Survey crews, search teams and wardens work where there is no runway and often no road to the site. They need a quadplane drone: a fixed-wing aircraft with lift rotors for take-off and landing and a propeller for cruise. It watches the ground with a camera. It also carries a small load, usually a five-inch quadcopter, and lets it go in flight. The quadcopter's frame plate is ours to change.

One person carries it from the vehicle and readies it with hand tools. Customers already own six-cell lithium packs and chargers. Flights are in dry weather, often after hours in full sun.

We are a small unmanned-aircraft firm with an assembly shop, lathes, mills, a laser and printers. The usual suppliers offer moulding, casting, composites, sheet work, extrusion, rubber, springs, powder and resin printing, and circuit boards.

| Need | Target or limit |
|---|---|
| Payload, released in flight | 1 kg |
| Take-off mass with payload | 6.5 kg |
| Supply | 21.6 V nominal |
| Hover power at take-off mass | 1,000 W |
| Flight time without payload | at least 40 min |
| Cruise speed | at least 60 km/h |
| Span | at most 2.6 m |
| Packed length | wing pieces 700 mm, any other piece 1.4 m |
| Set-up by one person | 10 min |
| Start and landing | level ground, 3 m square, no launching gear |
| Flight load | 3 g at full mass |
| Air temperature | −20 to +40 °C |
| Volume | 100 a year |
| Cost to make | at most €6,000 |

## Design

**What the weight asks of wing and rotors**

I start from 6.5 kg, or 64 N. Four 406 mm propellers sweep 0.52 m². Ideal hover power is then 64^1.5 / √(2 × 1.225 × 0.52) = 450 W, and at 45% overall efficiency that is 1,000 W. Smaller rotors would break the power target, so 406 mm stays.

For cruise I choose a span of 2.3 m with the chord tapering from 296 mm, about 0.56 m² in all. At 19 m/s this needs a lift coefficient of 0.5, or 0.7 at the 8.8 kg found below, which a 14% thick section gives easily.

**A 1.1 m half-wing in a 700 mm pack**

Plug-in panels would pack, but every joint then needs a spar joiner, a fastener and a connector for the aileron. That works against ten minutes' set-up. Telescoping sections stay together and need no loose parts.

Two sections a side leave no room. Half-wing, lap, depth at the root and fittings at the tip share out as (1,103 + 89 + 89 + 14) / 2, and 55 mm of spar stub makes about 702 mm. A shorter lap would barely get under the limit, and would load the joint more. With three sections the slides travel 260 and 280 mm, and the packed wing is 618 mm long.

Each sliding section runs on the carbon box spar of the section before it. A round tube would need a separate key against twist, and a rectangular one keys itself. The root spar is 30 × 20 × 1.5 and the middle one 20 × 20 × 1, both 456 mm long.

I size them for 8.8 kg, because I don't trust the mass target yet. At 3 g each half-wing lifts 130 N, centred 540 mm out. Where the root spar enters the pod's centre box, 52 mm out, the moment is 63 N·m on a section modulus of 865 mm³, so 73 MPa. The middle spar sees 24 N·m on 434 mm³, or 55 MPa. Both are modest for carbon.

Sprung buttons lock the slides, two at each joint. At 40 °C in full sun a dark wing reaches about 80 °C, and 365 mm of nylon then grows some 2.2 mm against its carbon spar. The end stops therefore lie 2.5 mm beyond the locks, so that the buttons still snap home. In frost the 30 mm sleeve closes by 0.12 mm, inside its 0.2 mm play. The price of the play is about 2 mm of free movement each way at the tip.

**Shells without moulds**

Carbon laminate would give the lightest skins. Six wing shells, the pod and the tail would each need split moulds and hours of laying up, which I doubt €6,000 can bear. Injection tools are further off still. I sinter the shells in PA12, with lock pads, lead channel, hatch ledges and ribs grown in. The skins are 1.2 mm at the root and 0.9 mm outboard. This costs mass, as the check shows.

Flat trays and frames are laser-cut phenolic laminate. Aluminium goes where there is heat, threads or concentrated load, as in the motor mounts, firewall and centre box. The box's spar way is broached through in one pass, so both wings line up.

**Lift booms under the wing**

Each 20 mm carbon tube carries two rotors 876 mm apart. The booms sit 470 mm out, which leaves about 76 mm sideways between a front rotor's disc and the cruise propeller's. With the wing out, the middle carrier's outer rib stands inside the boom's saddle, so the lift enters next to the spars.

The worst twist is one rotor at its full 36 N with the other idle: 36 × 0.438 = 15.8 N·m. If the spar took none of it, the incidence pin 95 mm behind would see 166 N. On 5 × 12 mm of nylon that is 2.8 MPa.

The motors drive directly. With the payload on one side, the right rotors carry 24 N each and need about 0.51 N·m for as long as the hover lasts. A motor with a 10 mm stack gives only 0.45 N·m continuous. I take one with 15 mm, which gives 0.60 N·m, enough for a take-off mass of about 10 kg. The four together weigh 0.24 kg more. Their controllers sit inside the mounts, in moving air, and are set to hold each motor to 33 A, or 0.78 N·m, because the fuses leave no room for more.

**Nose propeller and tail**

A pusher would meet the tail boom, so the cruise motor goes in the nose. Its blades, 203 mm from axis to tip, reach 140 mm below the landing pads. They fold, and the controller parks the yoke level before landing. An 8-inch pitch at 7,500 rpm gives a pitch speed of 25 m/s, enough for 60 km/h with slip.

The lift booms could carry the tail, but they come off for packing, and the tail would then need joints and connectors. One central boom with a V-tail stays on the pod, 1.25 m long in all. Both tail panels are the same piece. At 19 m/s and full throw a ruddervator needs about 221 Pa × 0.022 m² × 0.085 m × 0.25 = 0.10 N·m, against the servo's 0.17 continuous and 0.5 peak. The same servo serves all five places.

**Letting the quadcopter go**

The belly holds camera, rangefinder and hatch, so the payload hangs from the right boom. A stainless bolt passes through both walls of a socket and the quadcopter's tongue, and the servo only slides it. The tongue ends in a pyramid with 24° flanks, which lets go at any friction below tan 24° = 0.445.

**Current, leads and assembly**

The pack holds 21.6 V × 12 Ah = 259 Wh. All drives at peak take 4 × 33 + 40 = 172 A, plus the servos. The pack gives 210 A, its plug 180 A and the fuse 175 A, which is tight. Each wing's 66 A passes a 70 A fuse and a 75 A plug that mates as the wing slides home. The fuses for wings, cruise motor and servos aren't drawn yet. Fuses carry less when hot, so their curves must be worked out or the controllers' limits lowered. The aileron lead is a retractile coil that packs into the root spar.

Trays go into the pod halves before these are bonded; the motor and firewall follow through the battery hatch. Each wing is built as a skeleton of spars and carriers, then the shells slide on from the tip and the locks go in from outside. In the field there are two wing screws, eight boom screws, two boom plugs and the battery's plug, under a hatch with two screws. Hatches, boom caps and tip caps unscrew for service.

**Check against the brief**

- Payload 1 kg: to be tested. The hanger leans 24° from plumb, so at 3 g the payload's 29 N also pries the tongue in its socket. Even 100 N on the bolt's 16 mm² in double shear would be only 6 MPa; the housing and the drop are the open points.
- Take-off mass 6.5 kg: missed. Bought units and quadcopter alone weigh 4.5 kg. My estimate is 7.4 kg with battery, 0.4 kg of leads and 1 kg of payload, so 8.8 kg, to be weighed. Taking out 2.3 kg would need laminate shells and a smaller battery, at the price of moulds and flight time. Will the buyer instead accept 8.8 kg and 1,600 W in hover, plus what the taller legs below add?
- Supply 21.6 V: met, by six cells at 3.6 V. Whether customers' own packs fit is open, as bay and balance are drawn round one 1.42 kg pack with a QS10 socket. The buyer must say what they own.
- Hover power 1,000 W: missed at that mass. The same sum gives about 1,600 W. Full thrust is still 144 N on a fresh pack and 128 N at 21 V, against 86 N. Near its reserve the pack sags lower, and the thrust left then, with the payload still on, has to be worked out. With the payload on one side, the right rotors need about 0.51 N·m, within the 0.60 N·m that their motors give continuously.
- Flight time 40 min: to be tested. After two minutes' hover and a 20% reserve, cruise must stay under about 250 W.
- Cruise 60 km/h: to be tested.
- Span 2.6 m: met, 2.32 m over the tip fittings.
- Packed length 700 mm and 1.4 m: met, 618 mm for a wing, 1.25 m for pod and tail, and at most 1.28 m for a lift boom with its propellers in line.
- Set-up in 10 min: to be tested.
- Start and landing: to be tested without payload, because the span leaves only 0.34 m a side in the 3 m square. The quadcopter hangs below the legs, so a laden start needs a trestle: missed. A blade that fails to park level would strike the ground. The short legs must give way to four tall ones, two on each boom with the quadcopter's place between them, so that both it and a blade pointing straight down clear the ground. Their height, stance and room for the drop have to be worked out, and they cost mass and drag.
- 3 g: the spars hold in bending; their ends, the sleeves, skins and bonded joints are to be tested, also at 80 °C, where nylon is much softer.
- Temperature: the slides' room isn't shown. Frost leaves the sleeves 0.07 to 0.08 mm, and the shells have 0.25 mm between them, both before tolerances, which must be added up. The locks have only 0.3 mm left in full sun, and the 80 °C is a guess, so they are to be tested hot, and the battery in frost.
- 100 a year: not shown. No printed, cut or machined piece needs a mould, but the hours for two aircraft a week have to be worked out.
- Cost €6,000: not costed. Mould-free shells, one servo type and one tail panel for both sides serve it, but pieces and hours must be priced before release.

One more weak spot is balance. I estimate a static margin of only 6 to 7% of the chord, and the battery's place is fixed, so the aircraft must be weighed and the margin worked out again before careful first flights. If it shrinks, the battery must move or the tail grow.

The model that follows still has the short legs. I won't release it until they are replaced and the buyer has answered on mass and packs.

design.py (build123d, millimetres) builds the pieces and their assembly, and ends with product, the parts list, where each made piece names the folder of its shop programs. Its other words: bodies: what moves as one, the first standing still; joins: how the copies of a body hold; joints: a tree, each at 0 in the pose drawn; stops: copies that meet at the end of a range; loops: pins that close a linkage; springs: their two ends; cables: drawn only; order: each copy with the way it comes from, and how far; show: about six seconds of the product at work; yearly: how many are made in a year; spec: the ratings, loads, sizes and flows of such a product; drives: what moves each axis; tools: tool points with their payload; balances: it walks, flies, swims or balances. Part 1 of 4:

FILE: design.py
"""VTOL quadplane with telescoping wings. x: right wing, y: forward, z: up; airframe pieces are drawn about the wing's chord plane."""
import math
from bisect import bisect
from functools import cache
from itertools import accumulate

from build123d import *


BOND = 0.1  # glue line
SEAM = 0.5  # round hatches
INSERT_D, INSERT_L = 4, 4  # brass inserts M3
CLEAR_M3, CLEAR_M4 = 3.4, 4.3
PRESS_3 = 2.98  # reamed for a pressed pin of 3
PILOT = 1.7  # for self-tapping screws 2.2

ROOT_X, TIP_X = 61, 1150
WING_LE, WING_SWEEP = 99, 0.035
WING_CHORD, WING_TAPER = 296, 0.079
WING_THICK, WING_CAMBER = 0.14, 0.03  # aerofoil
EDGE = 1.3  # trailing edges
SKIN, ROOT_SKIN, SLIDE_GAP = 0.9, 1.2, 0.25  # the root's skin shares the lift boom's torque with its spar
ROOT_IN, MID_IN, TIP_IN = SKIN - ROOT_SKIN, SKIN + SLIDE_GAP, 2 * (SKIN + SLIDE_GAP)  # each section lies this far inside the aerofoil
RIB, ROOT_RIB = 1.5, 2.5
ROOT_SHELL, MID_SHELL, TIP_SHELL = (120, 499), (416, 795), (746, 1120)
MID_CARRIER, TIP_CARRIER = (410, 460), (740, 792)  # pulled out, the middle carrier's outer rib stands in the boom's saddle
MID_SLEEVE, TIP_SLEEVE = (360, MID_CARRIER[1]), (TIP_CARRIER[0], 815)  # each carrier runs on the spar of the section before it
SLEEVE_WALL, SLEEVE_PLAY, SLEEVE_LAND = 1.6, 0.15, 18
LAP = 10
INNER_TRAVEL, OVERTRAVEL = 260, 2.5  # the stops lie beyond the locks, so that both buttons snap home when a warm shell has outgrown its spar
OUTER_TRAVEL = TIP_CARRIER[0] - MID_CARRIER[1]
SPAR_Z, ROOT_SPAR_Y, MID_SPAR_Y = 6, 5, -22  # the root spar runs from the centre box to the saddle, and the middle spar laps it by the sleeve
SPAR_H, SPAR_R, SPAR_L, SPAR_LEAD_IN = 20, 2, 456, 0.4
ROOT_SPAR_W, ROOT_SPAR_WALL, MID_SPAR_W, TUBE_WALL = 30, 1.5, 20, 1
ROOT_WAY_W = ROOT_SPAR_W + 0.05  # the wide sleeve shrinks further in frost
ROOT_SPAR_END, MID_SPAR_END = MID_SLEEVE[1] + OVERTRAVEL, TIP_SLEEVE[1] + OVERTRAVEL
STOP_T, STOP_IN, ROOT_STOP_LIPS, MID_STOP_LIPS = 2, 12, (12, 22), (24, 12)
MAGNET_D, MAGNET_T, MAGNET_Y = 10, 3, -55  # a pair at each inner stop keeps the packed wing shut with 15 N
WING_SCREW_X, NUT_BLOCK_L, WING_NUT = 28, 12, (7, 3.2)  # the wing screw draws the root spar against the centre box's roof
PIN_D, PIN_HOLE, DOWEL_Y, DOWEL_L = 5, 5.05, -90, 24  # incidence pin
LEAD_X, LEAD_Y, LEAD_HOLE = 88, 10, 9  # the aileron lead enters the root spar and runs in its bore; holes for leads pass a servo plug of 8 x 2.6
DUCT_Y, DUCT_Z, DUCT_X, DUCT_HALF, DUCT_DEEP = -130, -4, (84, 340), 17, 9  # covered channel for lift power
PLUG_W, PLUG_H, PLUG_L, PLUG_NOSE, SOCKET_L = 26, 10, 12, 6, 14
CUSHION_WALL, CUSHION_T, SOCKET_FLOAT = 1.5, 3, 0.5  # the root sockets float in rubber
ROOT_PLUG_Z, BOOM_PLUG_X, BOOM_PLUG_Z = 3.5, 358, -11
INNER_LOCKS, OUTER_LOCKS = ((426, 46), (426, -97)), ((780, 32), (780, -108))
PLATE_W, PLATE_L, PLATE_T, PLATE_PAD = 26, 54, 1, 0.2
BUTTON_D, BUTTON_RIM, BUTTON_H, BUTTON_BORE, BUTTON_FLOOR, BUTTON_TRAVEL = 10, 11.1, 1.2, 7, -4.5, 3.5
BUSH_D, BUSH_BORE, BUSH_GUIDE, BUSH_LIP, BUSH_SINK = 13, 11.2, 10.1, 2.5, 0.2  # a knurled bush keeps each button in
BUSH_DEEP, BUTTON_NOSE, BUTTON_CHAMFER = BUTTON_H + BUTTON_TRAVEL, BUSH_LIP + BUTTON_TRAVEL, 0.4
SPRING_D, SPRING_WIRE, SPRING_FREE = 6.5, 0.5, 13.5
SPRING_L = BUSH_DEEP - BUTTON_FLOOR
AILERON_IN, AILERON_OUT = (802, -88, 5), (1122, -69, 5)
AILERON_L, AILERON_NOSE, AILERON_LUGS, AILERON_THROW = 318, (7.9, 7.6), (25, 160, 298), 20
AILERON_RAKE = 35  # its inboard end is a ramp, on which the middle shell centres it in packing
AILERON_ROD, AILERON_BORE = (3, 313), 315.5  # captive, with end play, between the servo's arm and the blind end of its bore
CAP_SCREWS = ((1115, 5), (1115, -25))
PITOT_X, PITOT_Z, PITOT_Y, PITOT_LEAD_Y = 1156, 4, (35, 105), 18
PITOT_POD = ((-22, 1.5), (0, 6), (30, 8), (55, 6.5), (70, 3.2))  # y, radius
STATIC_PORT = 18  # behind the probe's mouth
AIRSPEED, AIRSPEED_Y = (18, 10, 7), -9  # sensor in the left tip cap
COMPASS, COMPASS_Y = (18, 10, 5), 24  # in the right tip cap, far from the motors' currents
BLISTER_AT = (TIP_X, -61.5, 5)

# Servo, with its output along z
SERVO_X, SERVO_T, SERVO_H = (-17.5, 6), 8, 26
SERVO_LUGS, LUG_Z, LUG_T = (-20.5, 9), -13, 1.5
ARM, ARM_Z, ARM_T, ARM_HUB, ARM_W = 13, 2, 2, 7, 4.6
ARM_POCKET, ARM_PLAY, ARM_FLOAT = 2.8, 0.06, 0.2  # the aileron's pocket fits closely across the arm, and floats along it
HINGE_D, HINGE_GAP, HINGE_LUG = 2, 0.6, 4
PIVOT_BUSH_D, PIVOT_BUSH_L, PIVOT_BORE, PIVOT_CHAMFER = 3.6, 2, 2.03, 0.3  # in the ruddervators' hinges and horns

POD = ((-202, 54, -86, 24, -33, 3.5, 4.5), (-160, 58, -93, 32, -33, 4, 5), (-110, 60, -100, 38, -33, 4, 5), (-50, 60, -105, 40, -33, 4, 5),
       (100, 60, -105, 40, -33, 4, 5), (158, 58, -104, 34, -36, 3.4, 4.6), (204, 54, -101, 25, -40, 3, 4), (250, 46, -95, 12, -44, 2.7, 3.4),
       (286, 35, -85, -6, -47, 2.3, 2.6), (310, 26, -74, -22, -48, 2, 2))
CONE = ((-278, 13, -49, -23, -36, 2, 2), (-252, 31, -63, -4, -35, 2.4, 2.6), (-226, 46, -77, 13, -34, 3, 3.5), POD[0])
POD_REAR, POD_SPLIT, POD_FRONT, NOSE_Z = POD[0][0], 100, POD[-1][0], POD[-1][4]
WALL, LEDGE = 1.4, 5
BATTERY_HATCH, BATTERY_SILL = (106, 272), -16
AVIONICS_HATCH, AVIONICS_HALF = (-186, -22), 36
BELLY_HATCH = ((42, -74), (42, 170), (28, 257))
CAMERA_PLATE, CAMERA_HALF, LENS_D = (-128, -73.8), 40, 26
CAMERA_Y, CAMERA_Z = -102, -94
HATCH_SCREWS = {"battery": (1, 3, ((0, 112), (0, 265))), "avionics": (1, 2, ((0, -179), (0, -29))),  # side, depth of the seat, places
                "belly": (-1, 2, ((0, -67), (35, 70), (-35, 70), (35, 150), (-35, 150), (0, 250))), "camera": (-1, 2, ((33, CAMERA_Y), (-33, CAMERA_Y)))}
HATCH_SEAT = 2  # under a screw's head
WINDOW_Y, WINDOW_W, WINDOW_L, WINDOW_T, WINDOW_SLOPE, WINDOW_RIM = -159, 54, 40, 2, 8.7, 4
INLET_Y, MOTOR_INLET_Y, VENT_Y, VENT_Z = 226, 289, 135, -24
PAD_X, PAD_YS, PAD_D, PAD_H, FLOOR_T, FLOOR_TOP = 24, (-45, 170), 16, 6, 3, -70  # landing pads, each pair under a cross floor of the pod
FRAME_T, BOX_HALF, BOX_SIDE, BOX_DEEP, BOX_PLAY = 2, 52, 24, 34, 0.1  # frames and centre box
FRAME_KEYS, KEY_X, KEY_H = (-58, -40, -14), 55, 3  # ribs of the pod's sides in notches of both frames
BOX_THREAD = 8
BOX_BOLTS = [(x, SPAR_Z + z) for x in (-41, 41) for z in (-17, 17)]
CONE_BOLTS, CONE_PAD = [(x, z) for x in (-36, 36) for z in (-66, -2)], 4
FIREWALL_D, FIREWALL_T, FIREWALL_BOLT_R, NOSE_LIP, NOSE_HOLE = 48, 4, 20, 2.5, 33  # thrust presses the firewall on the nose's lip
LOW_TRAY_Z, HIGH_TRAY_Z, LOW_RAIL, HIGH_RAIL = -84, -26, 35, 40  # trays and what they carry
POWER_TRAY, BATTERY_TRAY, AVIONICS_TRAY = (-2, 70), (90, 252), (-112, 99)
BATTERY, BATTERY_Y, STRAP_Y, STRAP_W = (68, 133, 75), 187.5, 196, 20  # three rows of six upright cells; here they balance the aircraft at 28% of its mean chord
BATTERY_HEAD, BATTERY_HEAD_Y = (44, 56, 18), 12  # protection board and socket, on top of the cells
BOARD, BOARD_Y, BOARD_HOLES, STANDOFF = (76, 64, 1.6), 34, (60, 52), 10
BOARD_PADS = {"battery": ((7, 22), (-7, 22)), "right": ((32, -13), (24.5, -13)), "left": ((-32, -13), (-24.5, -13)),  # plus, minus
              "cruise": ((32, 18), (24.5, 18)), "servo": ((-28, 14), (-23, 14))}
PAD_HOLES = {"battery": 5, "right": 3.6, "left": 3.6, "cruise": 2.6, "servo": 1.1}
MODULE_Y, MODULE, MODULE_PORTS = 104, (36, 24, 40), ((-14, -8), (14, -8))
QS10, POLE_X, MAIN_LEAD = dict(wide=32, high=15, length=22, nose=12), 7, 6.5  # the battery's plug, and its leads of 10 mm2
SWITCH_Y, DECK_Z = 62, 40.5
PORT = 2  # height of a unit's sockets
AVIONICS = {"Autopilot": ((0, -48, 2), (39, 54, 16), [(x, y) for x in (14, -14) for y in (21, 10.5, 0, -10.5, -21)] + [(0, 21), (0, -21)]),  # place on the tray, size, sockets
            "Computer": ((20, 56, 0), (38, 56, 14), [(-10, -16), (12, 14), (-6, 20)]),
            "Radio": ((-22, 62, 0), (28, 44, 11), [(8, -12)]),
            "Satellite receiver": ((0, -96, 0), (32, 28, 12), [(0, 2)])}
CAMERA, RANGEFINDER = (40, 34, 42), (52, 24, 16)
CONVERTER, CONVERTER_AT, CRUISE_ESC, CRUISE_ESC_AT, LIFT_ESC, LIFT_ESC_Y = (10, 38, 17), (-40, 150), (12, 50, 26), (41, 154), (36, 24, 11), 7

# Lift booms
BOOM_X, BOOM_Y, BOOM_Z, BOOM_TOE, BOOM_PITCH = 470, 4, -31, 1.6, 1
BOOM_D, ROTOR_Y = 20, 438
SADDLE_X, SADDLE_WALL = (446, 498), 2.2
CLAMP_YS, CLAMP_W, CLAMP_L, CLAMP_BOLT, CLAMP_GAP, CLAMP_EAR = (35, -125), 38, 18, 14.5, 0.5, 6
LEG = 76  # with its pad it ends level with the belly pads
FEED_YS, FEED_SLOT = (-46, -64), (18, 10)  # the red leads enter the tube here
BOOM_LEAD, MARKER_AT, MARKER_L = 5.5, 19, 18  # a white sleeve marks the front rotor's lead
LOCATING_Z, LOCATING_L = 8.5, 6  # pins that clock the tube in its saddle and the release housing on the tube
MOUNT_D, MOUNT_Z, MOUNT_WALL, MOUNT_DECK = 62, (-13, 20), 1.2, 2.2
NECK_W, NECK_ROOT, NECK_END, TUBE_STOP = 26, 34, 56, 31
EAR_W, EAR_TOP, SLIT, PINCH_Y, PINCH_Z, KEY_Y = 14, 19, 2, -48, 14.5, -44
COVER_T, COVER_BOLT_R, VENT_R, VENT_D = 1, 27, 20, 11
COVER_THREAD, MOUNT_FILLET, LEAD_BORE = 7, 6.5, 16
FAIRING_ENDS = (140, 98)
MOTOR_BOLT_R = 12.5  # four M3 on a circle of 25
LIFT = dict(d=57, h=32, base=49, foot=4, stator=50, stack=15, shaft=4, bearing=(11, 4))
CRUISE = dict(d=50, h=46, base=46, foot=9, stator=41, stack=20, shaft=5, bearing=(11, 5))
CRUISE_CLOCK = -40
PROP_R, PROP_HUB, PROP_BOLT, PROP_PLATE = 203, 7, 6, 1.5  # hub: two M3 at 12, pilot 4
PROP_ANGLES = (90, 140, 90, 0)

# Folding propeller, along z from the nose's face
ADAPTER_D, ADAPTER_Z, SHAFT_END, GRUB_Z, STUD_D, STUD_END = 14, -2, 9, 4.5, 6, 33
ADAPTER_BORE, SPINNER_THREAD = 11.5, 7
YOKE_Z, YOKE, FORK_W, FORK_DEPTH, FORK_X = 13, (62, 14, 10), 8.2, 8.5, 17
PIVOT_X, PIVOT_Z, PIVOT_HOLE = 26, 4.4, 3.1
SPINNER_TIP, SPINNER_SEAT = 43, 38
FOLDS, FOLD_OPEN, FOLD_SHUT = (24, 78.3), -1, 78.3

# Tail, in the plane of a panel: x from the boom outward. Both panels are the same piece, so each has its linkage on its left face
TAIL_Z, TAIL_V, TAIL_BOOM = -36, 49, (-790, -204)
TAIL_SCREW_Y, TAIL_GRIP, CRUSH_BLOCK_L, TAIL_LEAD_X = -260, 28, 14, 6.2
FIN_X, FIN_LE, FIN_TE, FIN_THICK, FIN_SKIN = (20, 288), (-615, -726), (-896, -885), 0.06, 0.8
HUB_Y, HUB_D = (-794, -600), 23
RUDDER_Y, RUDDER_NOSE, RUDDER_LUGS, RUDDER_RAKE, RUDDER_THROW = -805, (5, 3.8), (14, 135, 254), 27, 25
TAIL_RODS, TAIL_ROD_D, TAIL_ROD_X = (-688, -770), 5, (11.5, 156)
HORN_X, TAIL_SERVO_Y, TAIL_LEAD_Y = 75, -718, -724
BAY_AT, BAY, BAY_Z, BAY_COVER, BAY_SCREWS = (56, -728), (52, 58), 8.5, 0.5, ((35, -707), (60, -751))
ROD_D, ROD_BEND, ROD_SIDE, ROD_END, ROD_THREAD = 2, 2.5, 3.6, 4.4, 3.4  # the threads end outside arm and horn

# Payload hanger, along z from the boom's axis
HANGER_Y, HANGER_ROLL, QUAD_DROP = 15, 24, 180
TONGUE_TIP, TONGUE_T, TONGUE_TOP, SOCKET_END, SOCKET_WALL = (10, 3), 4, -46, -66, 2.2
WEDGE, LATCH_PLAY = 24, 1  # the tongue ends in a pyramid, too blunt for lean or drag to lock it in the socket
LATCH_X, LATCH_Y, LATCH_Z, LATCH_THROW = -12, -27, -46, 70
BOLT_W, BOLT_T, BOLT_TIP, BOLT_GUIDE = 4, 2, 9, (-15, 10)  # the bolt lies in both walls of the socket, so the servo bears none of the payload
BOLT_STROKE = 2 * ARM * math.sin(math.radians(LATCH_THROW / 2))
BOLT_TOP, CRANK_PIN_L = LATCH_Z - ARM_Z - ARM_T - 0.3, 5
QUAD_ARM, QUAD_POSTS = 81, (26, 120)

DATUM = 355  # the chord plane above the floor
UP = (Align.CENTER, Align.CENTER, Align.MIN)
DOWN = (Align.CENTER, Align.CENTER, Align.MAX)
CUT = Mode.SUBTRACT
X, Y, Z = Vector(1, 0, 0), Vector(0, 1, 0), Vector(0, 0, 1)


# ---------------------------------------------------------------- features

def at(origin, z_dir=Z, x_dir=None):
    return Plane(origin, x_dir=x_dir, z_dir=z_dir).location


def across(y):
    """A sketch plane across the aircraft at y: x to the right, z up; it faces aft."""
    return Plane.XZ.offset(-y)


def boss(d, start, along, length, mode=Mode.ADD):
    with Locations(at(start, along)):
        Cylinder(d / 2, length, align=UP, mode=mode)


def bore(d, start, along, length):
    boss(d, start, along, length, CUT)


def lead_in(d, mouth, along, size=0.5):
    with Locations(at(mouth, along)):
        Cone(d / 2 + size, d / 2 - size, 2 * size, align=UP, mode=CUT)


def block(xs, ys, zs, mode=Mode.ADD, place=Location()):
    with Locations(place * Pos(sum(xs) / 2, sum(ys) / 2, sum(zs) / 2)):
        Box(abs(xs[1] - xs[0]), abs(ys[1] - ys[0]), abs(zs[1] - zs[0]), mode=mode)


def left_hand(right):
    with BuildPart() as left:
        mirror(right, about=Plane.YZ)
    return left.part


def tube(d, inside, length):
    with BuildPart() as piece:
        with BuildSketch():
            Circle(d / 2)
            Circle(inside / 2, mode=CUT)
        extrude(amount=length)
    return piece.part


# ---------------------------------------------------------------- aerofoils

def foil_point(u, chord, thick, camber, inset=0):
    """A point of a four-digit aerofoil, inset from its surface; u runs from -1 under the tail over 0 at the nose to 1 above the tail."""
    def point(u):
        f = u * u
        half = 5 * thick * (0.2969 * abs(u) - 0.126 * f - 0.3516 * f ** 2 + 0.2843 * f ** 3 - 0.1015 * f ** 4)
        return Vector(0, -chord * f, chord * (camber * f * (1 - f) * (5.5 - 3.3 * f) + (half if u > 0 else -half)))
    run = (point(u + 1e-5) - point(u - 1e-5)).normalized()
    return point(u) + Vector(0, -run.Z, run.Y) * inset


def foil(chord, thick, camber, inset=0, edge=EDGE):
    """The aerofoil as a face across x, nose at the origin, cut off where it has thinned to edge."""
    low, high = 0.55, 1.1
    for _ in range(24):
        end = (low + high) / 2
        depth = foil_point(end, chord, thick, camber, inset).Z - foil_point(-end, chord, thick, camber, inset).Z
        low, high = (end, high) if depth > edge else (low, end)
    points = [foil_point(end * k / 12, chord, thick, camber, inset) for k in range(-12, 13)]
    return Face(Wire([Edge.make_spline(points, parameters=list(range(25))), Edge.make_line(points[-1], points[0])]))


def wing_section(x, inset):
    return Pos(x, WING_LE - WING_SWEEP * abs(x)) * foil(WING_CHORD - WING_TAPER * abs(x), WING_THICK, WING_CAMBER, inset)


def wing(x0, x1, inset, mode=Mode.ADD, lead=0):
    """A length of the wing, inset from the aerofoil; lead chamfers its outer end."""
    ends = [(x1 - 2 * lead, inset), (x1, inset + lead)] if lead else [(x1, inset)]
    loft([wing_section(*row) for row in ((x0, inset), *ends)], ruled=True, mode=mode)


@cache
def wing_z(x, y, inset, side=-1):
    """Height of the wing's lower (-1) or upper (1) surface."""
    low, high = 0, 1
    for _ in range(24):
        u = (low + high) / 2
        p = foil_point(side * u, WING_CHORD - WING_TAPER * x, WING_THICK, WING_CAMBER, inset)
        low, high = (u, high) if p.Y + WING_LE - WING_SWEEP * x > y else (low, u)
    return p.Z


def fin(x0, x1, inset, mode=Mode.ADD):
    sections = []
    for x in (x0, x1):
        share = (x - FIN_X[0]) / (FIN_X[1] - FIN_X[0])
        nose, tail = (a + (b - a) * share for a, b in (FIN_LE, FIN_TE))
        sections.append(Pos(x, nose) * foil(nose - tail, FIN_THICK, 0, inset, 1))
    loft(sections, ruled=True, mode=mode)


def blade(rows):
    """A propeller blade along x through rows of radius, chord, thickness share, twist and height."""
    loft([Pos(r, 0, z) * Rot(twist, 0, 0) * Pos(0, 0.42 * chord) * foil(chord, thick, 0.03, edge=0.4) for r, chord, thick, twist, z in rows])


# ---------------------------------------------------------------- pod surface

def row_at(rows, y):
    """The row at y, on curves that pass through the given rows and never overshoot them."""
    rates = [[(v - u) / (b[0] - a[0]) for u, v in zip(a, b)] for a, b in zip(rows, rows[1:])]
    slopes = [rates[0], *([2 * p * q / (p + q) if p * q > 0 else 0 for p, q in zip(a, b)] for a, b in zip(rates, rates[1:])), rates[-1]]
    k = min(max(bisect([r[0] for r in rows], y) - 1, 0), len(rows) - 2)
    h = rows[k + 1][0] - rows[k][0]
    t = (y - rows[k][0]) / h
    return [(1 + 2 * t) * (1 - t) ** 2 * a + t * (1 - t) ** 2 * h * p + t * t * (3 - 2 * t) * b + t * t * (t - 1) * h * q
            for a, b, p, q in zip(rows[k], rows[k + 1], slopes[k], slopes[k + 1])]


def pod_section(y, inset, rows=POD):
    row, ahead = row_at(rows, y), row_at(rows, y + 1)
    half, belly, back = (row[i] + way * inset * math.hypot(1, ahead[i] - row[i]) for i, way in ((1, -1), (2, 1), (3, -1)))
    edges = []
    for high, power in ((back - row[4], row[5]), (belly - row[4], row[6])):
        rays = [(math.cos(k * math.pi / 120), abs(math.sin(k * math.pi / 120))) for k in range(121)]
        fine = [Vector(half * c / (r := (abs(c) ** power + s ** power) ** (1 / power)), y, row[4] + high * s / r) for c, s in rays]
        run = [0, *accumulate((b - a).length for a, b in zip(fine, fine[1:]))]
        spots = [(bisect(run, s := run[-1] * k / 14) - 1, s) for k in range(1, 14)]
        points = [fine[0], *(fine[i] + (fine[i + 1] - fine[i]) * ((s - run[i]) / (run[i + 1] - run[i])) for i, s in spots), fine[-1]]
        ways = [Z * math.copysign(run[-1] / 14, way * high) for way in (1, -1)]
        edges.append(Edge.make_spline(points, ways, parameters=list(range(15)), scale=False))
    return Wire(edges)


@cache
def pod(inset, rows=POD, count=24):
    """The pod's body, or the room inset from it, which runs past both ends."""
    first, last = rows[0][0] - inset / 2, rows[-1][0] + inset / 2
    return Solid.make_loft([pod_section(first + (last - first) * k / (count - 1), inset, rows) for k in range(count)])


def pod_z(x, y, side):
    """Height of the back (1) or the belly (-1)."""
    _, half, belly, back, mid, above, below = row_at(POD, y)
    high, power = (back - mid, above) if side > 0 else (belly - mid, below)
    return mid + high * (1 - abs(x / half) ** power) ** (1 / power)


def hatch_seats(*hatches):
    """Where the hatch screws' heads bear, z outward."""
    return [at((x, y, round(pod_z(x, y, side) - side * depth, 1)), Z * side) for side, depth, places in map(HATCH_SCREWS.get, hatches) for x, y in places]


@cache
def hatch_outline(name, grow):
    """A prism through the skin, grow larger than that hatch's rebate."""
    with BuildPart() as prism:
        if name == "battery":
            with BuildSketch(Plane.YZ):
                with Locations((sum(BATTERY_HATCH) / 2, BATTERY_SILL + 50)):
                    RectangleRounded(BATTERY_HATCH[1] - BATTERY_HATCH[0] + 2 * grow, 100 + 2 * grow, 10 + grow)
            extrude(amount=70, both=True)
        elif name == "belly":
            with BuildSketch(Plane.XY.offset(-120)) as plan:
                Polygon(*BELLY_HATCH, *[(-x, y) for x, y in BELLY_HATCH[::-1]], align=None)
                fillet(plan.vertices().group_by(Axis.Y)[1], 300)
                fillet(plan.vertices().group_by(Axis.Y)[0] + plan.vertices().group_by(Axis.Y)[-1], 12)
                if grow:
                    offset(amount=grow + 12 * (grow > 0))
            extrude(amount=40, taper=20 * (grow > 0))  # the ledge's back leans, to meet the round bilge squarely
        else:
            ys, half, z = (AVIONICS_HATCH, AVIONICS_HALF, 12) if name == "avionics" else (CAMERA_PLATE, CAMERA_HALF, -126)
            with BuildSketch(Plane.XY.offset(z)):
                with Locations((0, sum(ys) / 2)):
                    RectangleRounded(2 * (half + grow), ys[1] - ys[0] + 2 * grow, 10 + grow)
            extrude(amount=40)
    return prism.part


# ---------------------------------------------------------------- places

def lock_seat(x, y, inset):
    """The flat under the wing that a latch plate is bonded to, z downward."""
    slope = (wing_z(x, y + 10, inset) - wing_z(x, y - 10, inset)) / 20
    return at((x, y, wing_z(x, y, inset) - PLATE_PAD), (0, slope, -1), X)


def button_seat(x, y, outer, inner):
    """Where a lock button's rim rests in its bush, z inward; outer and inner are the insets of the two sections."""
    return lock_seat(x, y, outer) * Rot(180, 0, 0) * Pos(0, 0, PLATE_PAD + inner - outer + BUSH_SINK + BUSH_LIP)


def spot(place, x=0, y=0, z=0):
    return (place * Pos(x, y, z)).position


def way(place, along=Z):
    return spot(place, *along) - place.position


def other_side(place, keep="x"):
    """The same place on the left, for a piece that is symmetric: its z and the kept axis are mirrored."""
    flip = lambda v: Vector(-v.X, v.Y, v.Z)
    return at(flip(place.position), flip(way(place)), flip(way(place, X)) * (1 if keep == "x" else -1))


def both(*places, keep="x"):
    return [*places, *(other_side(p, keep) for p in places)]


def ring(radius, count, start=0):
    return [Rot(0, 0, start + 360 * k / count) * Pos(radius, 0) for k in range(count)]


HINGE_LINE = Vector(AILERON_IN) - Vector(AILERON_OUT)
AILERON_SERVO = at(AILERON_OUT, HINGE_LINE, Z.cross(HINGE_LINE))  # z inboard along the hinge, x aft
AILERON_HINGE = AILERON_SERVO * Pos(0, 0, 1.5)
FINS = [Rot(0, turn, 0) for turn in (-TAIL_V, TAIL_V - 180)]  # right and left, about the boom
RUDDER_HINGE = at((FIN_X[0], RUDDER_Y, 0), X, -Y)
PIVOT_SEATS = [*(RUDDER_HINGE * Pos(0, 0, z + HINGE_LUG / 2 + 0.3) for z in RUDDER_LUGS), at((HORN_X - ARM_T / 2, RUDDER_Y, ARM), X)]
TAIL_SERVO = at((HORN_X - ARM_Z - ARM_T / 2, TAIL_SERVO_Y, 0), X, Y)
BOOM = Pos(BOOM_X, BOOM_Y, BOOM_Z) * Rot(0, 0, -BOOM_TOE) * Rot(-BOOM_PITCH, 0, 0)
HANGER = BOOM * Pos(0, HANGER_Y) * Rot(0, HANGER_ROLL, 0)
LATCH_SERVO = at((LATCH_X, LATCH_Y, LATCH_Z), -Z, X)
NOSE = at((0, POD_FRONT, NOSE_Z), Y, X)
FIREWALL = NOSE * Rot(0, 0, CRUISE_CLOCK) * Pos(0, 0, -NOSE_LIP - FIREWALL_T)
WINDOW = Pos(0, WINDOW_Y, pod_z(0, WINDOW_Y, -1) + 0.5) * Rot(-WINDOW_SLOPE, 0, 0)
BELLY_PADS = [Pos(x, y, round(pod_z(x, y, -1) - 0.5, 1)) for y in PAD_YS for x in (PAD_X, -PAD_X)]
FIREWALL_SEATS = [NOSE * hole for hole in ring(FIREWALL_BOLT_R, 4, CRUISE_CLOCK + 45)]
INNER_SEATS = [button_seat(x, y, ROOT_IN, MID_IN) for x, y in INNER_LOCKS]
OUTER_SEATS = [button_seat(x, y, MID_IN, TIP_IN) for x, y in OUTER_LOCKS]
MAGNET_SEATS = [at((x, MAGNET_Y, SPAR_Z), inward) for x, inward in ((MID_CARRIER[0] - INNER_TRAVEL, -X), (MID_CARRIER[0], X), (MID_CARRIER[1], -X), (TIP_CARRIER[0], X))]
CAP_SEATS = [Pos(x, y, round(wing_z(x, y, TIP_IN, 1) + 0.5, 1)) for x, y in CAP_SCREWS]
LUG_SEATS = [at((x, LUG_T / 2, LUG_Z), Y) for x in SERVO_LUGS]
BATTERY_PLUG = at((0, BATTERY_HEAD_Y - BATTERY_HEAD[1] / 2, BATTERY[2] + BATTERY_HEAD[2] / 2), -Y, X)


# ---------------------------------------------------------------- wing

def duct(x0, x1, inset):
    with BuildSketch(Plane.YZ.offset(x0)) as section:
        with Locations((DUCT_Y, DUCT_Z)):
            Ellipse(DUCT_HALF - 1.2 * inset, DUCT_DEEP - inset)
    extrude(section.sketch, x1 - x0)


def plug_room(xs, z, grow, mode=Mode.ADD):
    block(xs, (DUCT_Y - PLUG_W / 2 - grow, DUCT_Y + PLUG_W / 2 + grow), (z - PLUG_H / 2 - grow, z + PLUG_H / 2 + grow), mode)


def rib_holes(x0, x1, holes):
    for y, d in holes:
        bore(d, (x0, y, SPAR_Z), X, x1 - x0)


def lock_pads(locks, inset):
    with BuildSketch(*[Plane(lock_seat(x, y, inset)) for x, y in locks]) as pads:
        RectangleRounded(PLATE_W, PLATE_L, 3)
    for pad in pads.sketch.faces():
        extrude(pad, 4, dir=Z)


def lock_holes(seats, play):
    """The lock bushes go in from outside, through both skins."""
    for seat in seats:
        bore(BUSH_D + play, seat.position, -way(seat), 8)


def spar_section(wide, grow):
    return RectangleRounded(wide + 2 * grow, SPAR_H + 2 * grow, max(SPAR_R + grow, 0.5))


def spar_room(xs, y, wide, grow, mode=Mode.ADD):
    with BuildSketch(Plane.YZ.offset(xs[0])) as section:
        with Locations((y, SPAR_Z)):
            spar_section(wide, grow)
    extrude(section.sketch, xs[1] - xs[0], mode=mode)


def twin_sleeve(xs, grow, mode=Mode.ADD):
    """The outline round both spars, where they lap."""
    front, rear = ROOT_SPAR_Y + ROOT_SPAR_W / 2, MID_SPAR_Y - MID_SPAR_W / 2
    spar_room(xs, (front + rear) / 2, front - rear, grow, mode)


def spar_mouth(plane, wide, grow):
    """A lead-in of 30 degrees for a spar that enters along the plane's normal."""
    sections = []
    for step in (0, 2 * SPAR_LEAD_IN):
        with BuildSketch(plane.offset(step * math.sqrt(3)), mode=Mode.PRIVATE) as section:
            spar_section(wide, grow + SPAR_LEAD_IN - step)
        sections.append(section.sketch)
    loft(sections, ruled=True, mode=CUT)


def sleeve_bore(xs, y, wide):
    """A carrier's way for the spar that it runs on: a broached land at each end, relieved between them."""
    spar_room(xs, y, wide, SLEEVE_PLAY / 2, CUT)
    spar_room((xs[0] + SLEEVE_LAND, xs[1] - SLEEVE_LAND), y, wide, 0.2, CUT)
    spar_mouth(Plane((xs[0], y, SPAR_Z), x_dir=Y, z_dir=X), wide, SLEEVE_PLAY / 2)


def magnet_pockets(seats):
    for seat in seats:
        bore(MAGNET_D + 2 * BOND, seat.position, way(seat), MAGNET_T + BOND)


@cache
def make_root_fitting_right():
    seam, end, stop, post = ROOT_SHELL[0], ROOT_SHELL[0] + LAP, MID_SLEEVE[0] - INNER_TRAVEL, MAGNET_SEATS[0].position
    with BuildPart() as fitting:
        wing(ROOT_X, seam, ROOT_IN)
        wing(seam - 1, end, SKIN + BOND, lead=0.5)  # lap for the shell
        duct(DUCT_X[0], seam, 0)
        with BuildPart(mode=CUT):
            wing(ROOT_X + ROOT_RIB, seam - 2, SKIN)
            wing(seam - 3, end - RIB, 2 * SKIN + BOND)
            bore(10, (ROOT_X, DOWEL_Y, SPAR_Z), X, DOWEL_L / 2 + 2)
            block((ROOT_X, ROOT_X + DOWEL_L / 2), (DOWEL_Y - 1, DOWEL_Y + 1), (-20, 30), CUT)  # web at the incidence pin
            block((ROOT_X, ROOT_X + PLUG_L), (DUCT_Y - PLUG_W / 2 - RIB, DUCT_Y + PLUG_W / 2 + RIB), (-20, 30), CUT)
            spar_room((ROOT_X, stop), ROOT_SPAR_Y, ROOT_SPAR_W, SLEEVE_WALL, CUT)  # spar socket; its end stops the middle section
            for y in (ROOT_SPAR_Y - 12, ROOT_SPAR_Y + 12):
                block((ROOT_X, stop), (y - 0.6, y + 0.6), (-20, 30), CUT)  # shear webs
        with BuildPart(mode=CUT):
            duct(DUCT_X[0] + 1, seam + 0.5, SKIN)
            wing(ROOT_X, end, ROOT_IN, CUT)
        block((DUCT_X[0] + 4, seam - 6), (DUCT_Y - 11, DUCT_Y + 11), (DUCT_Z - 3, 0), CUT)  # the leads drop into the channel
        boss(MAGNET_D + 3, post, -X, post.X - end + RIB)
        magnet_pockets(MAGNET_SEATS[:1])
        rib_holes(ROOT_X, post.X - MAGNET_T - RIB, [(48, 22), (MAGNET_Y, MAGNET_D)])
        spar_room((ROOT_X, stop), ROOT_SPAR_Y, ROOT_SPAR_W, BOND, CUT)
        spar_mouth(Plane((stop, ROOT_SPAR_Y, SPAR_Z), x_dir=Y, z_dir=-X), ROOT_SPAR_W, BOND)
        twin_sleeve((stop + 1, end), SLEEVE_WALL + 0.6, CUT)  # the packed middle section's sleeve passes the outer rib
        bore(LEAD_HOLE, (LEAD_X, ROOT_SPAR_Y, SPAR_Z), -Y, ROOT_SPAR_W)
        bore(PIN_D + 2 * BOND, (ROOT_X, DOWEL_Y, SPAR_Z), X, DOWEL_L / 2)
        plug_room((ROOT_X, ROOT_X + PLUG_L + 0.5), ROOT_PLUG_Z, BOND, CUT)
    return fitting.part


@cache
def make_root_shell_right():
    x0, x1 = ROOT_SHELL
    with BuildPart() as shell:
        wing(x0, x1, ROOT_IN)
        duct(x0, DUCT_X[1], 0)
        block((DUCT_X[1] - 2, BOOM_PLUG_X), (DUCT_Y - 18, DUCT_Y + 18), (BOOM_PLUG_Z - PLUG_H / 2 - 1.3, 0))  # housing of the boom's socket
        lock_pads(INNER_LOCKS, ROOT_IN)
        wing(x0 - 1, x1 + 1, SKIN, CUT)
        with BuildPart(mode=CUT):
            duct(x0 - 1, BOOM_PLUG_X - SOCKET_L, SKIN)
            wing(x0 - 2, x1, ROOT_IN, CUT)
        plug_room((BOOM_PLUG_X - SOCKET_L, BOOM_PLUG_X), BOOM_PLUG_Z, BOND, CUT)
        lock_holes(INNER_SEATS, 1)
    return shell.part


@cache
def make_middle_shell_right():
    x0, x1 = MID_SHELL
    with BuildPart() as shell:
        wing(x0, x1, MID_IN)
        lock_pads(OUTER_LOCKS, MID_IN)
        wing(x0 - 1, x1 + 1, MID_IN + SKIN, CUT)
        lock_holes(INNER_SEATS, 0.5)
        lock_holes(OUTER_SEATS, 1)
    return shell.part


def towers(locks, magnets):
    """Leaves bosses for locks and magnets standing in a carrier's room."""
    for seat in locks:
        bore(BUSH_D + 4, spot(seat, z=-10), way(seat), 50)
    for seat in magnets:
        bore(MAGNET_D + 3, seat.position, way(seat), MAGNET_T + RIB)


def bush_seats(locks):
    for seat in locks:
        bore(BUSH_D - 0.05, spot(seat, z=BUSH_DEEP), -way(seat), 10)


@cache
def make_middle_carrier_right():
    """A closed box of two ribs and a skirt for the shell. Its twin sleeve runs on the root spar and holds the middle spar, and so joins them."""
    x0, x1 = MID_CARRIER
    web = MID_SPAR_Y + MID_SPAR_W / 2
    with BuildPart() as carrier:
        wing(x0, MID_SHELL[0], MID_IN)
        wing(MID_SHELL[0] - 1, x1, MID_IN + SKIN + BOND, lead=0.5)
        with BuildPart(mode=CUT):
            wing(x0 + RIB, x1 - ROOT_RIB, MID_IN + 2 * SKIN + BOND)
            towers(INNER_SEATS, MAGNET_SEATS[1:3])
            block(MID_CARRIER, (web, web + RIB), (-20, 30), CUT)  # shear web
        twin_sleeve(MID_SLEEVE, SLEEVE_WALL)
        sleeve_bore(MID_SLEEVE, ROOT_SPAR_Y, ROOT_WAY_W)
        spar_room((MID_SPAR_END - SPAR_L, x1), MID_SPAR_Y, MID_SPAR_W, BOND, CUT)
        spar_mouth(Plane((x1, MID_SPAR_Y, SPAR_Z), x_dir=Y, z_dir=-X), MID_SPAR_W, BOND)
        rib_holes(*MID_SLEEVE, [(MID_SPAR_Y, 14), (29, 10), (-75, 10)])  # powder holes
        bush_seats(INNER_SEATS)
        magnet_pockets(MAGNET_SEATS[1:3])
    return carrier.part


@cache
def make_tip_carrier_right():
    """A rib with a skirt for the shell, and a sleeve that runs on the middle spar."""
    x0, x1 = TIP_SLEEVE
    rear, front = (MID_SPAR_Y + side * (MID_SPAR_W / 2 + SLEEVE_WALL) for side in (-1, 1))
    with BuildPart() as carrier:
        wing(x0, TIP_SHELL[0], TIP_IN)
        wing(TIP_SHELL[0] - 1, x1, TIP_IN + SKIN + BOND)
        with BuildPart(mode=CUT):
            wing(x0 + RIB, x1 + 1, TIP_IN + 2 * SKIN + BOND)
            block((TIP_CARRIER[1], x1 + 2), (-200, 100), (-20, 30))
            towers(OUTER_SEATS, MAGNET_SEATS[3:])
            block((x0, x1 + 3), (rear, front), (-30, 40), CUT)
        sleeve_bore(TIP_SLEEVE, MID_SPAR_Y, MID_SPAR_W)
        with BuildSketch(Plane.YZ.offset(x0)) as window:  # passes the root spar and its stop
            with Locations((ROOT_SPAR_Y, SPAR_Z)):
                spar_section(ROOT_SPAR_W, 0.5)
                Rectangle(ROOT_STOP_LIPS[0] + 1, ROOT_STOP_LIPS[1] + 1)
        extrude(window.sketch, RIB + 0.5, mode=CUT)
        bush_seats(OUTER_SEATS)
        magnet_pockets(MAGNET_SEATS[3:])
    return carrier.part


def hinge_nose(hinge, z0, z1, nose, grow):
    with Locations(hinge * Pos(0, 0, z0)):
        Cone(nose[0] + grow, nose[1] + grow, z1 - z0, align=UP)


def flap_plan(hinge, front, zs, rake, mode=Mode.ADD, knee=0):
    """The plan of a control surface from front to behind its trailing edge; its far end is raked from knee on."""
    with BuildSketch(Plane(hinge * Plane.XZ.location)) as plan:
        Polygon((front, zs[0]), (120, zs[0]), (120, zs[1] - (120 - knee) * math.tan(math.radians(rake))), *[(knee, zs[1])] * (knee > front), (front, zs[1]), align=None)
    extrude(plan.sketch, 20, both=True, mode=mode)


def hinge_cove(hinge, length, nose, lugs, far_rake=0):
    """What a control surface takes out of its panel; the hinge lugs stay."""
    with BuildPart() as cove:
        hinge_nose(hinge, -1, length + 1, nose, HINGE_GAP)
        flap_plan(hinge, -0.85 * min(nose), (-1, length + 1), far_rake, knee=2.5)
        for z in lugs:
            with BuildSketch(Plane(hinge * Pos(0, 0, z))) as lug:
                SlotCenterPoint((-6, 0), (0, 0), 4.6)
                Circle(HINGE_D / 2 + 0.1, mode=CUT)
            extrude(lug.sketch, HINGE_LUG / 2, both=True, mode=CUT)
    return cove.part


def control_surface(body, hinge, length, nose, lugs, root_rib, rod_end, rake=0, horn=None, far_rake=0):
    """A hollow flap with a round nose on its hinge rod; body(inset) lays the panel that it is cut from."""
    raked, ramp, end_rib = hinge * Rot(0, -rake, 0), hinge * Pos(0, 0, length) * Rot(0, far_rake, 0), 4 if far_rake else 1.2
    with BuildPart() as flap:
        body(0)
        flap_plan(hinge, 0, (0, length), 0, Mode.INTERSECT)
        hinge_nose(hinge, 0, length, nose, 0)
        if far_rake:
            block((0, 160), (-20, 20), (0, 100), CUT, ramp)
        if rake:
            block((0, 130), (-20, 20), (-60, 0), CUT, raked)
        with BuildPart(mode=CUT):
            body(FIN_SKIN)
            flap_plan(hinge, 1, (root_rib, length - end_rib), 0, Mode.INTERSECT)
            hinge_nose(hinge, root_rib, length - end_rib, nose, -FIN_SKIN - 0.05)
            if far_rake:
                block((-5, 160), (-20, 20), (-1.2, 100), CUT, ramp)
            if rake:
                block((-10, 130), (-20, 20), (-60, root_rib + 0.3), CUT, raked)
            for z in lugs:
                block((-20, 4.2), (-20, 20), (z - HINGE_LUG / 2 - 2.5, z + HINGE_LUG / 2 + 3.2), CUT, hinge)  # bearing ribs
            if horn:
                block((-20, 17), (-20, 20), (horn - 0.75, horn + 0.75), CUT, hinge)  # rib behind the horn
        for z in lugs:
            block((-20, 3), (-20, 20), (z - HINGE_LUG / 2 - 0.3, z + HINGE_LUG / 2 + 0.3), CUT, hinge)
        bore(HINGE_D + 0.3, spot(hinge, z=-1), way(hinge), rod_end + 1)
    return flap.part


def arm_outline():
    Circle(ARM_HUB / 2)
    SlotCenterPoint((ARM / 2, 0), (ARM, 0), ARM_W)


@cache
def make_tip_shell_right():
    x0, x1 = TIP_SHELL
    with BuildPart() as shell:
        wing(x0, x1, TIP_IN)
        with BuildPart(mode=CUT):
            wing(x0 - 1, x1 + 1, TIP_IN + SKIN)
            flap_plan(AILERON_HINGE, -AILERON_NOSE[0] - HINGE_GAP - SKIN, (-10, AILERON_L + 2.2), AILERON_RAKE, CUT, AILERON_NOSE[1] + 1)  # rear web and end rib
        add(hinge_cove(AILERON_HINGE, AILERON_L, AILERON_NOSE, AILERON_LUGS, AILERON_RAKE), mode=CUT)
        lock_holes(OUTER_SEATS, 0.5)
        for seat in CAP_SEATS:
            boss(6, seat.position, -Z, 1)
            bore(2.4, seat.position, -Z, 3)
    return shell.part


@cache
def make_aileron_right():
    flap = control_surface(lambda inset: wing(TIP_SHELL[0], TIP_X, TIP_IN + inset), AILERON_HINGE, AILERON_L, AILERON_NOSE, AILERON_LUGS, 4, AILERON_BORE, far_rake=AILERON_RAKE)
    with BuildPart() as aileron:
        add(flap)
        with BuildSketch(Plane(AILERON_HINGE)):  # the servo's arm keys into the end rib, between milled flanks
            SlotCenterToCenter(2 * ARM_FLOAT, ARM_HUB + ARM_PLAY)
            SlotCenterPoint((ARM / 2, 0), (ARM + ARM_FLOAT, 0), ARM_W + ARM_PLAY)
        extrude(amount=ARM_POCKET, mode=CUT)
        end = aileron.faces().sort_by(Axis(AILERON_HINGE))[0]
        chamfer(end.inner_wires()[0].edges(), 0.4)
        for z in (-4, AILERON_L - 22 * math.tan(math.radians(AILERON_RAKE)) - 5):
            bore(5, spot(AILERON_HINGE, 22, -1, z), way(AILERON_HINGE), 9)  # powder holes
    return aileron.part


def servo_pocket(place, play=0.3):
    block((SERVO_X[0] - play, SERVO_X[1] + play), (-SERVO_T / 2 - play, SERVO_T / 2 + play), (-SERVO_H - 6, 20), CUT, place)
    block((SERVO_LUGS[0] - 3, SERVO_LUGS[1] + 3), (-LUG_T / 2, LUG_T / 2 + play), (LUG_Z - 3, 20), CUT, place)


@cache
def make_tip_cap_right():
    seam, bay = TIP_SHELL[1], AILERON_OUT[1] - SERVO_LUGS[0] + 5.5
    with BuildPart() as cap:
        wing(seam - LAP, seam + 1, TIP_IN + SKIN + BOND)
        block((seam - 2 * LAP, TIP_X), (-150, bay), (-20, 30), CUT)
        loft([wing_section(seam, TIP_IN), wing_section(TIP_X - 1.5, TIP_IN), wing_section(TIP_X, TIP_IN + 1)], ruled=True)
        with BuildPart(mode=CUT):
            wing(seam - LAP - 1, seam + 3, TIP_IN + 2 * SKIN + BOND)
            wing(seam + 2, TIP_X - 2, TIP_IN + 1.1)
            block((seam - 2 * LAP, TIP_X), (-150, bay + 1.5), (-20, 30), CUT)
            for seat in CAP_SEATS:
                bore(6, seat.position, -Z, 30)  # posts; the coiled lead is tied to the front one
        add(hinge_cove(AILERON_HINGE, AILERON_L, AILERON_NOSE, ()), mode=CUT)
        servo_pocket(AILERON_SERVO)
        for seat in LUG_SEATS:
            screw = AILERON_SERVO * seat
            bore(4.8, screw.position, way(screw), 15)
            bore(PILOT, screw.position, -way(screw), 15)
        block((SERVO_X[0] - 4, SERVO_X[0]), (0, SERVO_T / 2), (1 - SERVO_H, 20), CUT, AILERON_SERVO)  # the lead lies in this groove as the servo slides in
        block((SERVO_X[0] - 14, SERVO_X[0]), (-1.5, 3.5), (0.5 - SERVO_H, 0.5 - SERVO_H + LEAD_HOLE), CUT, AILERON_SERVO)  # and its plug passes here
        for seat in CAP_SEATS:
            bore(PILOT, seat.position, -Z, 9)
    return cap.part


def make_tip_cap_left():
    with BuildPart() as cap:
        mirror(make_tip_cap_right(), about=Plane.YZ)
        with BuildSketch(Plane((-PITOT_X, 0, PITOT_Z))):  # pod for the pitot probe
            with BuildLine():
                flank = [(-r, y) for y, r in PITOT_POD]
                Spline(flank)
                Polyline(flank[-1], (0, flank[-1][1]), (0, flank[0][1]), flank[0])
            make_face()
        revolve(axis=Axis((-PITOT_X, 0, PITOT_Z), Y))
        bore(4 + 2 * BOND, (-PITOT_X, PITOT_LEAD_Y, PITOT_Z), Y, PITOT_Y[1])
        block((-PITOT_X - 3, 5 - TIP_X), (PITOT_LEAD_Y - 8, PITOT_Y[0]), (PITOT_Z - 2.5, PITOT_Z + 2.5), CUT)  # way for its hoses
    return cap.part


def make_servo_blister():
    """Closes the servo's pocket at the wing tip."""
    with BuildPart() as blister:
        with BuildSketch():
            RectangleRounded(30, 12, 4.5)
        extrude(amount=5)
        fillet(blister.edges().group_by(Axis.Z)[-1], 4)
        with BuildSketch():
            RectangleRounded(25, 8, 2.5)
        extrude(amount=3, mode=CUT)
    return blister.part


def make_root_fitting_left():
    return left_hand(make_root_fitting_right())


def make_root_shell_left():
    return left_hand(make_root_shell_right())


def make_middle_shell_left():
    return left_hand(make_middle_shell_right())


def make_middle_carrier_left():
    return left_hand(make_middle_carrier_right())


def make_tip_carrier_left():
    return left_hand(make_tip_carrier_right())


def make_tip_shell_left():
    return left_hand(make_tip_shell_right())


def make_aileron_left():
    return left_hand(make_aileron_right())


def spar_stop(wide, wall, lips):
    """Bonded into a spar's outer end, along z from that end; its lips stop the carrier, and its flared mouth spares the lead."""
    with BuildPart() as stop:
        with BuildSketch():
            spar_section(wide, 0)
            Rectangle(*lips)
        extrude(amount=STOP_T)
        with BuildSketch():
            spar_section(wide, -wall - BOND)
        extrude(amount=-STOP_IN)
        chamfer(stop.edges().group_by(Axis.Z)[0], 0.3)
        with BuildSketch():
            spar_section(wide, -wall - RIB)
        extrude(amount=STOP_IN, both=True, mode=CUT)
        fillet(stop.faces().sort_by(Axis.Z)[-1].inner_wires()[0].edges(), 1.5)
    return stop.part


def make_root_spar_stop():
    return spar_stop(ROOT_SPAR_W, ROOT_SPAR_WALL, ROOT_STOP_LIPS)


def make_middle_spar_stop():
    return spar_stop(MID_SPAR_W, TUBE_WALL, MID_STOP_LIPS)


def make_nut_block():
    """Bonded into the root spar, it holds the wing screw's nut against the spar's upper wall"""
    with BuildPart() as piece:
        with BuildSketch(Plane.YZ):
            spar_section(ROOT_SPAR_W, -ROOT_SPAR_WALL - BOND)
            with GridLocations(17, 0, 2, 1):
                SlotOverall(13, 5, rotation=90, mode=CUT)
        extrude(amount=NUT_BLOCK_L / 2, both=True)
        chamfer([edge for end in piece.faces().filter_by(Axis.X) for edge in end.outer_wire().edges()], 0.3)
        Hole(CLEAR_M4 / 2)
        with BuildSketch(Plane.XY.offset(SPAR_H / 2 - ROOT_SPAR_WALL)):
            RegularPolygon(WING_NUT[0] / 2 + 0.1, 6, major_radius=False)
        extrude(amount=-WING_NUT[1], mode=CUT)
    return piece.part


def make_lock_bush():
    with BuildPart() as bush:
        boss(BUSH_D, (0, 0, -BUSH_LIP), Z, BUSH_LIP + BUSH_DEEP)
        chamfer(bush.edges().group_by(Axis.Z)[-1], BUTTON_CHAMFER)
        Hole(BUSH_GUIDE / 2)
        bore(BUSH_BORE, (0, 0, 0), Z, BUSH_DEEP)
    return bush.part


def make_lock_button():
    with BuildPart() as button:
        Cylinder(BUTTON_RIM / 2, BUTTON_H, align=UP)
        Cylinder(BUTTON_D / 2, BUTTON_NOSE, align=DOWN)
        chamfer(button.edges().group_by(Axis.Z)[0], BUTTON_CHAMFER)
        bore(BUTTON_BORE, (0, 0, BUTTON_FLOOR), Z, 10)  # spring seat
    return button.part


def make_lock_spring():
    return tube(SPRING_D, SPRING_D - 2 * SPRING_WIRE, SPRING_L)


def make_latch_plate():
    """Bonded on last, centred on its button, with the section short of its stop by the overtravel: this sets the lock."""
    with BuildPart() as plate:
        with BuildSketch():
            RectangleRounded(PLATE_W, PLATE_L, 3)
            Circle(BUTTON_D / 2 + 0.25, mode=CUT)
        extrude(amount=PLATE_T)
    return plate.part


# ---------------------------------------------------------------- pod

def rails(ys, top, inner):
    for side in (1, -1):
        block((side * inner, side * 70), ys, (top - RIB, top), CUT)


def cross_floor(pads, top):
    """Spans the belly hatch's opening over a pair of landing pads, and leads their load into the pod's sides."""
    y = pads[0].position.Y
    with BuildPart(mode=Mode.PRIVATE) as floor:
        block((-70, 70), (y - FLOOR_T / 2, y + FLOOR_T / 2), (-120, top))
        for pad in pads:
            boss(PAD_D, pad.position, Z, 5)
        bore(8, (0, y - FLOOR_T, LOW_TRAY_Z - 9), Y, 2 * FLOOR_T)  # cooling air
    return floor.part

def pod_shell(ys, hatches, outside, inside):
    """A length of the pod's skin with a ledge and screw lugs for each hatch; outside() adds to its body and inside() shapes its room."""
    seats = [s for s in hatch_seats(*hatches) if ys[0] < s.position.Y < ys[1]]
    with BuildPart() as shell:
        add(pod(0))
        block((-80, 80), ys, (-120, 60), Mode.INTERSECT)
        outside()
        with BuildPart(mode=CUT):
            add(pod(WALL))
            add([hatch_outline(name, 2.5) for name in hatches], mode=CUT)
            add(pod(2 * WALL + BOND))
            add([hatch_outline(name, -LEDGE) for name in hatches])
            for seat in seats:
                bore(12, spot(seat, z=5), -way(seat), 5 + HATCH_SEAT + INSERT_L + 1)
            inside()
        with BuildPart(mode=CUT):  # rebates
            add([hatch_outline(name, 0) for name in hatches])
            add(pod(WALL + BOND), mode=CUT)
        for seat in seats:
            bore(9.6, spot(seat, z=-HATCH_SEAT), way(seat), 10)
            bore(INSERT_D, seat.position, -way(seat), HATCH_SEAT + INSERT_L + 1.5)
    return shell.part


def make_pod_centre():
    frames = [ROOT_SPAR_Y + end * (BOX_DEEP / 2 + FRAME_T) for end in (-1, 1)]

    def outside():
        extrude(wing_section(-ROOT_X, ROOT_IN), 2 * ROOT_X, dir=X)  # wing seats
        boss(14, (0, SWITCH_Y, DECK_Z), -Z, 3)

    def inside():
        with BuildPart(mode=Mode.PRIVATE) as seat:
            extrude(Pos(2, 0) * wing_section(-ROOT_X, WALL), 2 * ROOT_X - 4, dir=X)
            block((-70, 70), (-175, 82), (-20, 40), Mode.INTERSECT)
        add(seat.part)
        rails(POWER_TRAY, LOW_TRAY_Z, LOW_RAIL)
        rails((AVIONICS_TRAY[0], frames[0] - 1), HIGH_TRAY_Z, HIGH_RAIL)
        add(cross_floor(BELLY_PADS[:2], FLOOR_TOP), mode=CUT)
        block((-70, 70), (POD_REAR - 5, POD_REAR + FRAME_T), (-120, 60), CUT)  # rear bulkhead, thicker in the corners that hold the cone
        for x, z in CONE_BOLTS:
            block((x - math.copysign(6, x), 2 * x), (z - math.copysign(6, z - TAIL_Z), 2 * z - TAIL_Z), (0, CONE_PAD), CUT, across(POD_REAR + CONE_PAD).location)
        for side in (1, -1):
            bore(11, (side * ROOT_X, DOWEL_Y, SPAR_Z), -side * X, DOWEL_L / 2)
            plug_room((side * ROOT_X, side * (ROOT_X - SOCKET_L)), ROOT_PLUG_Z, CUSHION_WALL + RIB, CUT)
            block((side * (KEY_X - 4), side * 70), (frames[0] - RIB, frames[0]), (LOW_TRAY_Z, 40), CUT)  # flange for the rear main frame
            for z in FRAME_KEYS:
                block((side * KEY_X, side * 70), (frames[0] - 1, frames[1] + 2), (z - KEY_H / 2, z + KEY_H / 2), CUT)
        block((-WINDOW_W / 2 - 2, WINDOW_W / 2 + 2), (-WINDOW_L / 2 - 2, WINDOW_L / 2 + 2), (-3, WINDOW_RIM), CUT, WINDOW)
        bore(14, (0, SWITCH_Y, DECK_Z), -Z, 4)

    shell = pod_shell((POD_REAR - 1, POD_SPLIT), ("avionics", "belly", "camera"), outside, inside)
    with BuildPart() as centre:
        add(shell)
        spar_room((-ROOT_X, ROOT_X), ROOT_SPAR_Y, ROOT_SPAR_W, 0.5, CUT)
        rib_holes(-ROOT_X, ROOT_X, [(DOWEL_Y, PIN_HOLE)])  # reamed
        plug_room((-ROOT_X, ROOT_X), ROOT_PLUG_Z, SOCKET_FLOAT, CUT)
        with BuildSketch(across(POD_REAR + FRAME_T)):
            with Locations((0, TAIL_Z)):
                Circle(BOOM_D / 2 + 2.2)  # the cone's pilot
                with PolarLocations(31, 4):
                    SlotOverall(34, 22, rotation=90)  # cooling air
        extrude(amount=FRAME_T, mode=CUT)
        for x, z in CONE_BOLTS:
            bore(CLEAR_M3, (x, POD_REAR, z), Y, CONE_PAD)
        for side in (1, -1):
            plug_room((side * ROOT_X, side * (ROOT_X - CUSHION_T)), ROOT_PLUG_Z, CUSHION_WALL + BOND, CUT)
            lead_in(PIN_HOLE, (side * ROOT_X, DOWEL_Y, SPAR_Z), -side * X, 0.9)
            bore(9, (side * WING_SCREW_X, ROOT_SPAR_Y, DECK_Z), -Z, 5)  # way to the wing screw
        bore(7.2, (0, SWITCH_Y, DECK_Z), -Z, 5)
        with BuildSketch(Plane(WINDOW).offset(WINDOW_T)):  # rebate and opening of the rangefinder's window
            RectangleRounded(WINDOW_W + 2 * SEAM, WINDOW_L + 2 * SEAM, 10 + SEAM)
        extrude(amount=-6, mode=CUT)
        with BuildSketch(Plane(WINDOW)):
            RectangleRounded(WINDOW_W - 8, WINDOW_L - 8, 6)
        extrude(amount=WINDOW_RIM + 1, mode=CUT)
    return centre.part


def make_pod_nose():
    shoulder = POD_FRONT - NOSE_LIP

    def outside():
        with BuildPart(mode=Mode.PRIVATE) as lap:
            add(pod(WALL + 0.15))
            block((-80, 80), (POD_SPLIT - LAP, POD_SPLIT + 1), (LOW_TRAY_Z - 4, 60), Mode.INTERSECT)
        add(lap.part)

    def inside():
        with BuildPart(mode=Mode.PRIVATE) as hoop:
            block((-80, 80), (POD_SPLIT - LAP - 1, POD_SPLIT + 3), (-120, 60))
            add(hatch_outline("belly", -LEDGE), mode=CUT)
            add(pod(2 * WALL + 0.4), mode=CUT)
        add(hoop.part, mode=CUT)
        rails((POD_SPLIT + 1, STRAP_Y + STRAP_W), LOW_TRAY_Z, LOW_RAIL)
        rails((POD_SPLIT - LAP - 1, POD_SPLIT + 2), HIGH_TRAY_Z, HIGH_RAIL)
        add(cross_floor(BELLY_PADS[2:], LOW_TRAY_Z), mode=CUT)
        for end in (1, -1):  # the battery's end stops
            block((-60, 60), [BATTERY_Y + end * (BATTERY[1] / 2 + gap) for gap in (0.5, 3.5)], (LOW_TRAY_Z + FRAME_T + 0.4, LOW_TRAY_Z + 9), CUT)
        block((-40, 40), (shoulder - FIREWALL_T, POD_FRONT + 5), (NOSE_Z - 40, NOSE_Z + 40), CUT)  # firewall's seat and lip

    shell = pod_shell((POD_SPLIT, POD_FRONT + 1), ("battery", "belly"), outside, inside)
    with BuildPart() as nose:
        add(shell)
        bore(FIREWALL_D + 0.3, (0, shoulder, NOSE_Z), -Y, FIREWALL_T)
        lead_in(FIREWALL_D + 0.3, (0, shoulder - FIREWALL_T, NOSE_Z), Y)
        bore(NOSE_HOLE, (0, shoulder, NOSE_Z), Y, NOSE_LIP)
        for seat in FIREWALL_SEATS:
            bore(CLEAR_M3, seat.position, -Y, NOSE_LIP)
        with BuildSketch(Plane.XY.offset(NOSE_Z + 20)):  # ram air falls on the motor's bell
            with Locations((0, MOTOR_INLET_Y)):
                with GridLocations(20, 0, 2, 1):
                    SlotOverall(22, 9, rotation=90)
        extrude(amount=40, mode=CUT)
        with BuildSketch(Plane.YZ):  # side vents
            with Locations((VENT_Y, VENT_Z)):
                SlotOverall(30, 4)
        extrude(amount=70, both=True, mode=CUT)
    return nose.part


def hatch(name):
    with BuildPart() as lid:
        add(pod(0))
        add(hatch_outline(name, -SEAM), mode=Mode.INTERSECT)
        with BuildPart(mode=CUT):
            add(pod(WALL))
            for seat in hatch_seats(name):
                bore(9, spot(seat, z=-HATCH_SEAT), way(seat), 10)
        for seat in hatch_seats(name):
            bore(6.4, seat.position, way(seat), 8)
            bore(CLEAR_M3, seat.position, -way(seat), HATCH_SEAT + 1)
    return lid.part


def make_battery_hatch():
    return hatch("battery")


def make_avionics_hatch():
    return hatch("avionics")


def make_belly_hatch():
    lid = hatch("belly")
    with BuildPart() as belly:
        add(lid)
        with BuildSketch(Plane.XY.offset(-110)):  # cooling air inlet
            with Locations((0, INLET_Y)):
                with GridLocations(7, 0, 4, 1):
                    SlotOverall(22, 4, rotation=90)
        extrude(amount=20, mode=CUT)
        for pad in BELLY_PADS:
            boss(PAD_D + 1, pad.position, Z, 1.4)
    return belly.part


def make_camera_plate():
    lid = hatch("camera")
    glass = CAMERA_Z - 5.5
    with BuildPart() as plate:
        add(lid)
        boss(LENS_D + 7, (0, CAMERA_Y, CAMERA_Z - 2), -Z, 6.5)  # level seat for the camera, and the window's bezel
        bore(LENS_D - 3, (0, CAMERA_Y, CAMERA_Z), -Z, 12)
        bore(LENS_D + 2 + 2 * SEAM, (0, CAMERA_Y, glass), -Z, 6)
    return plate.part
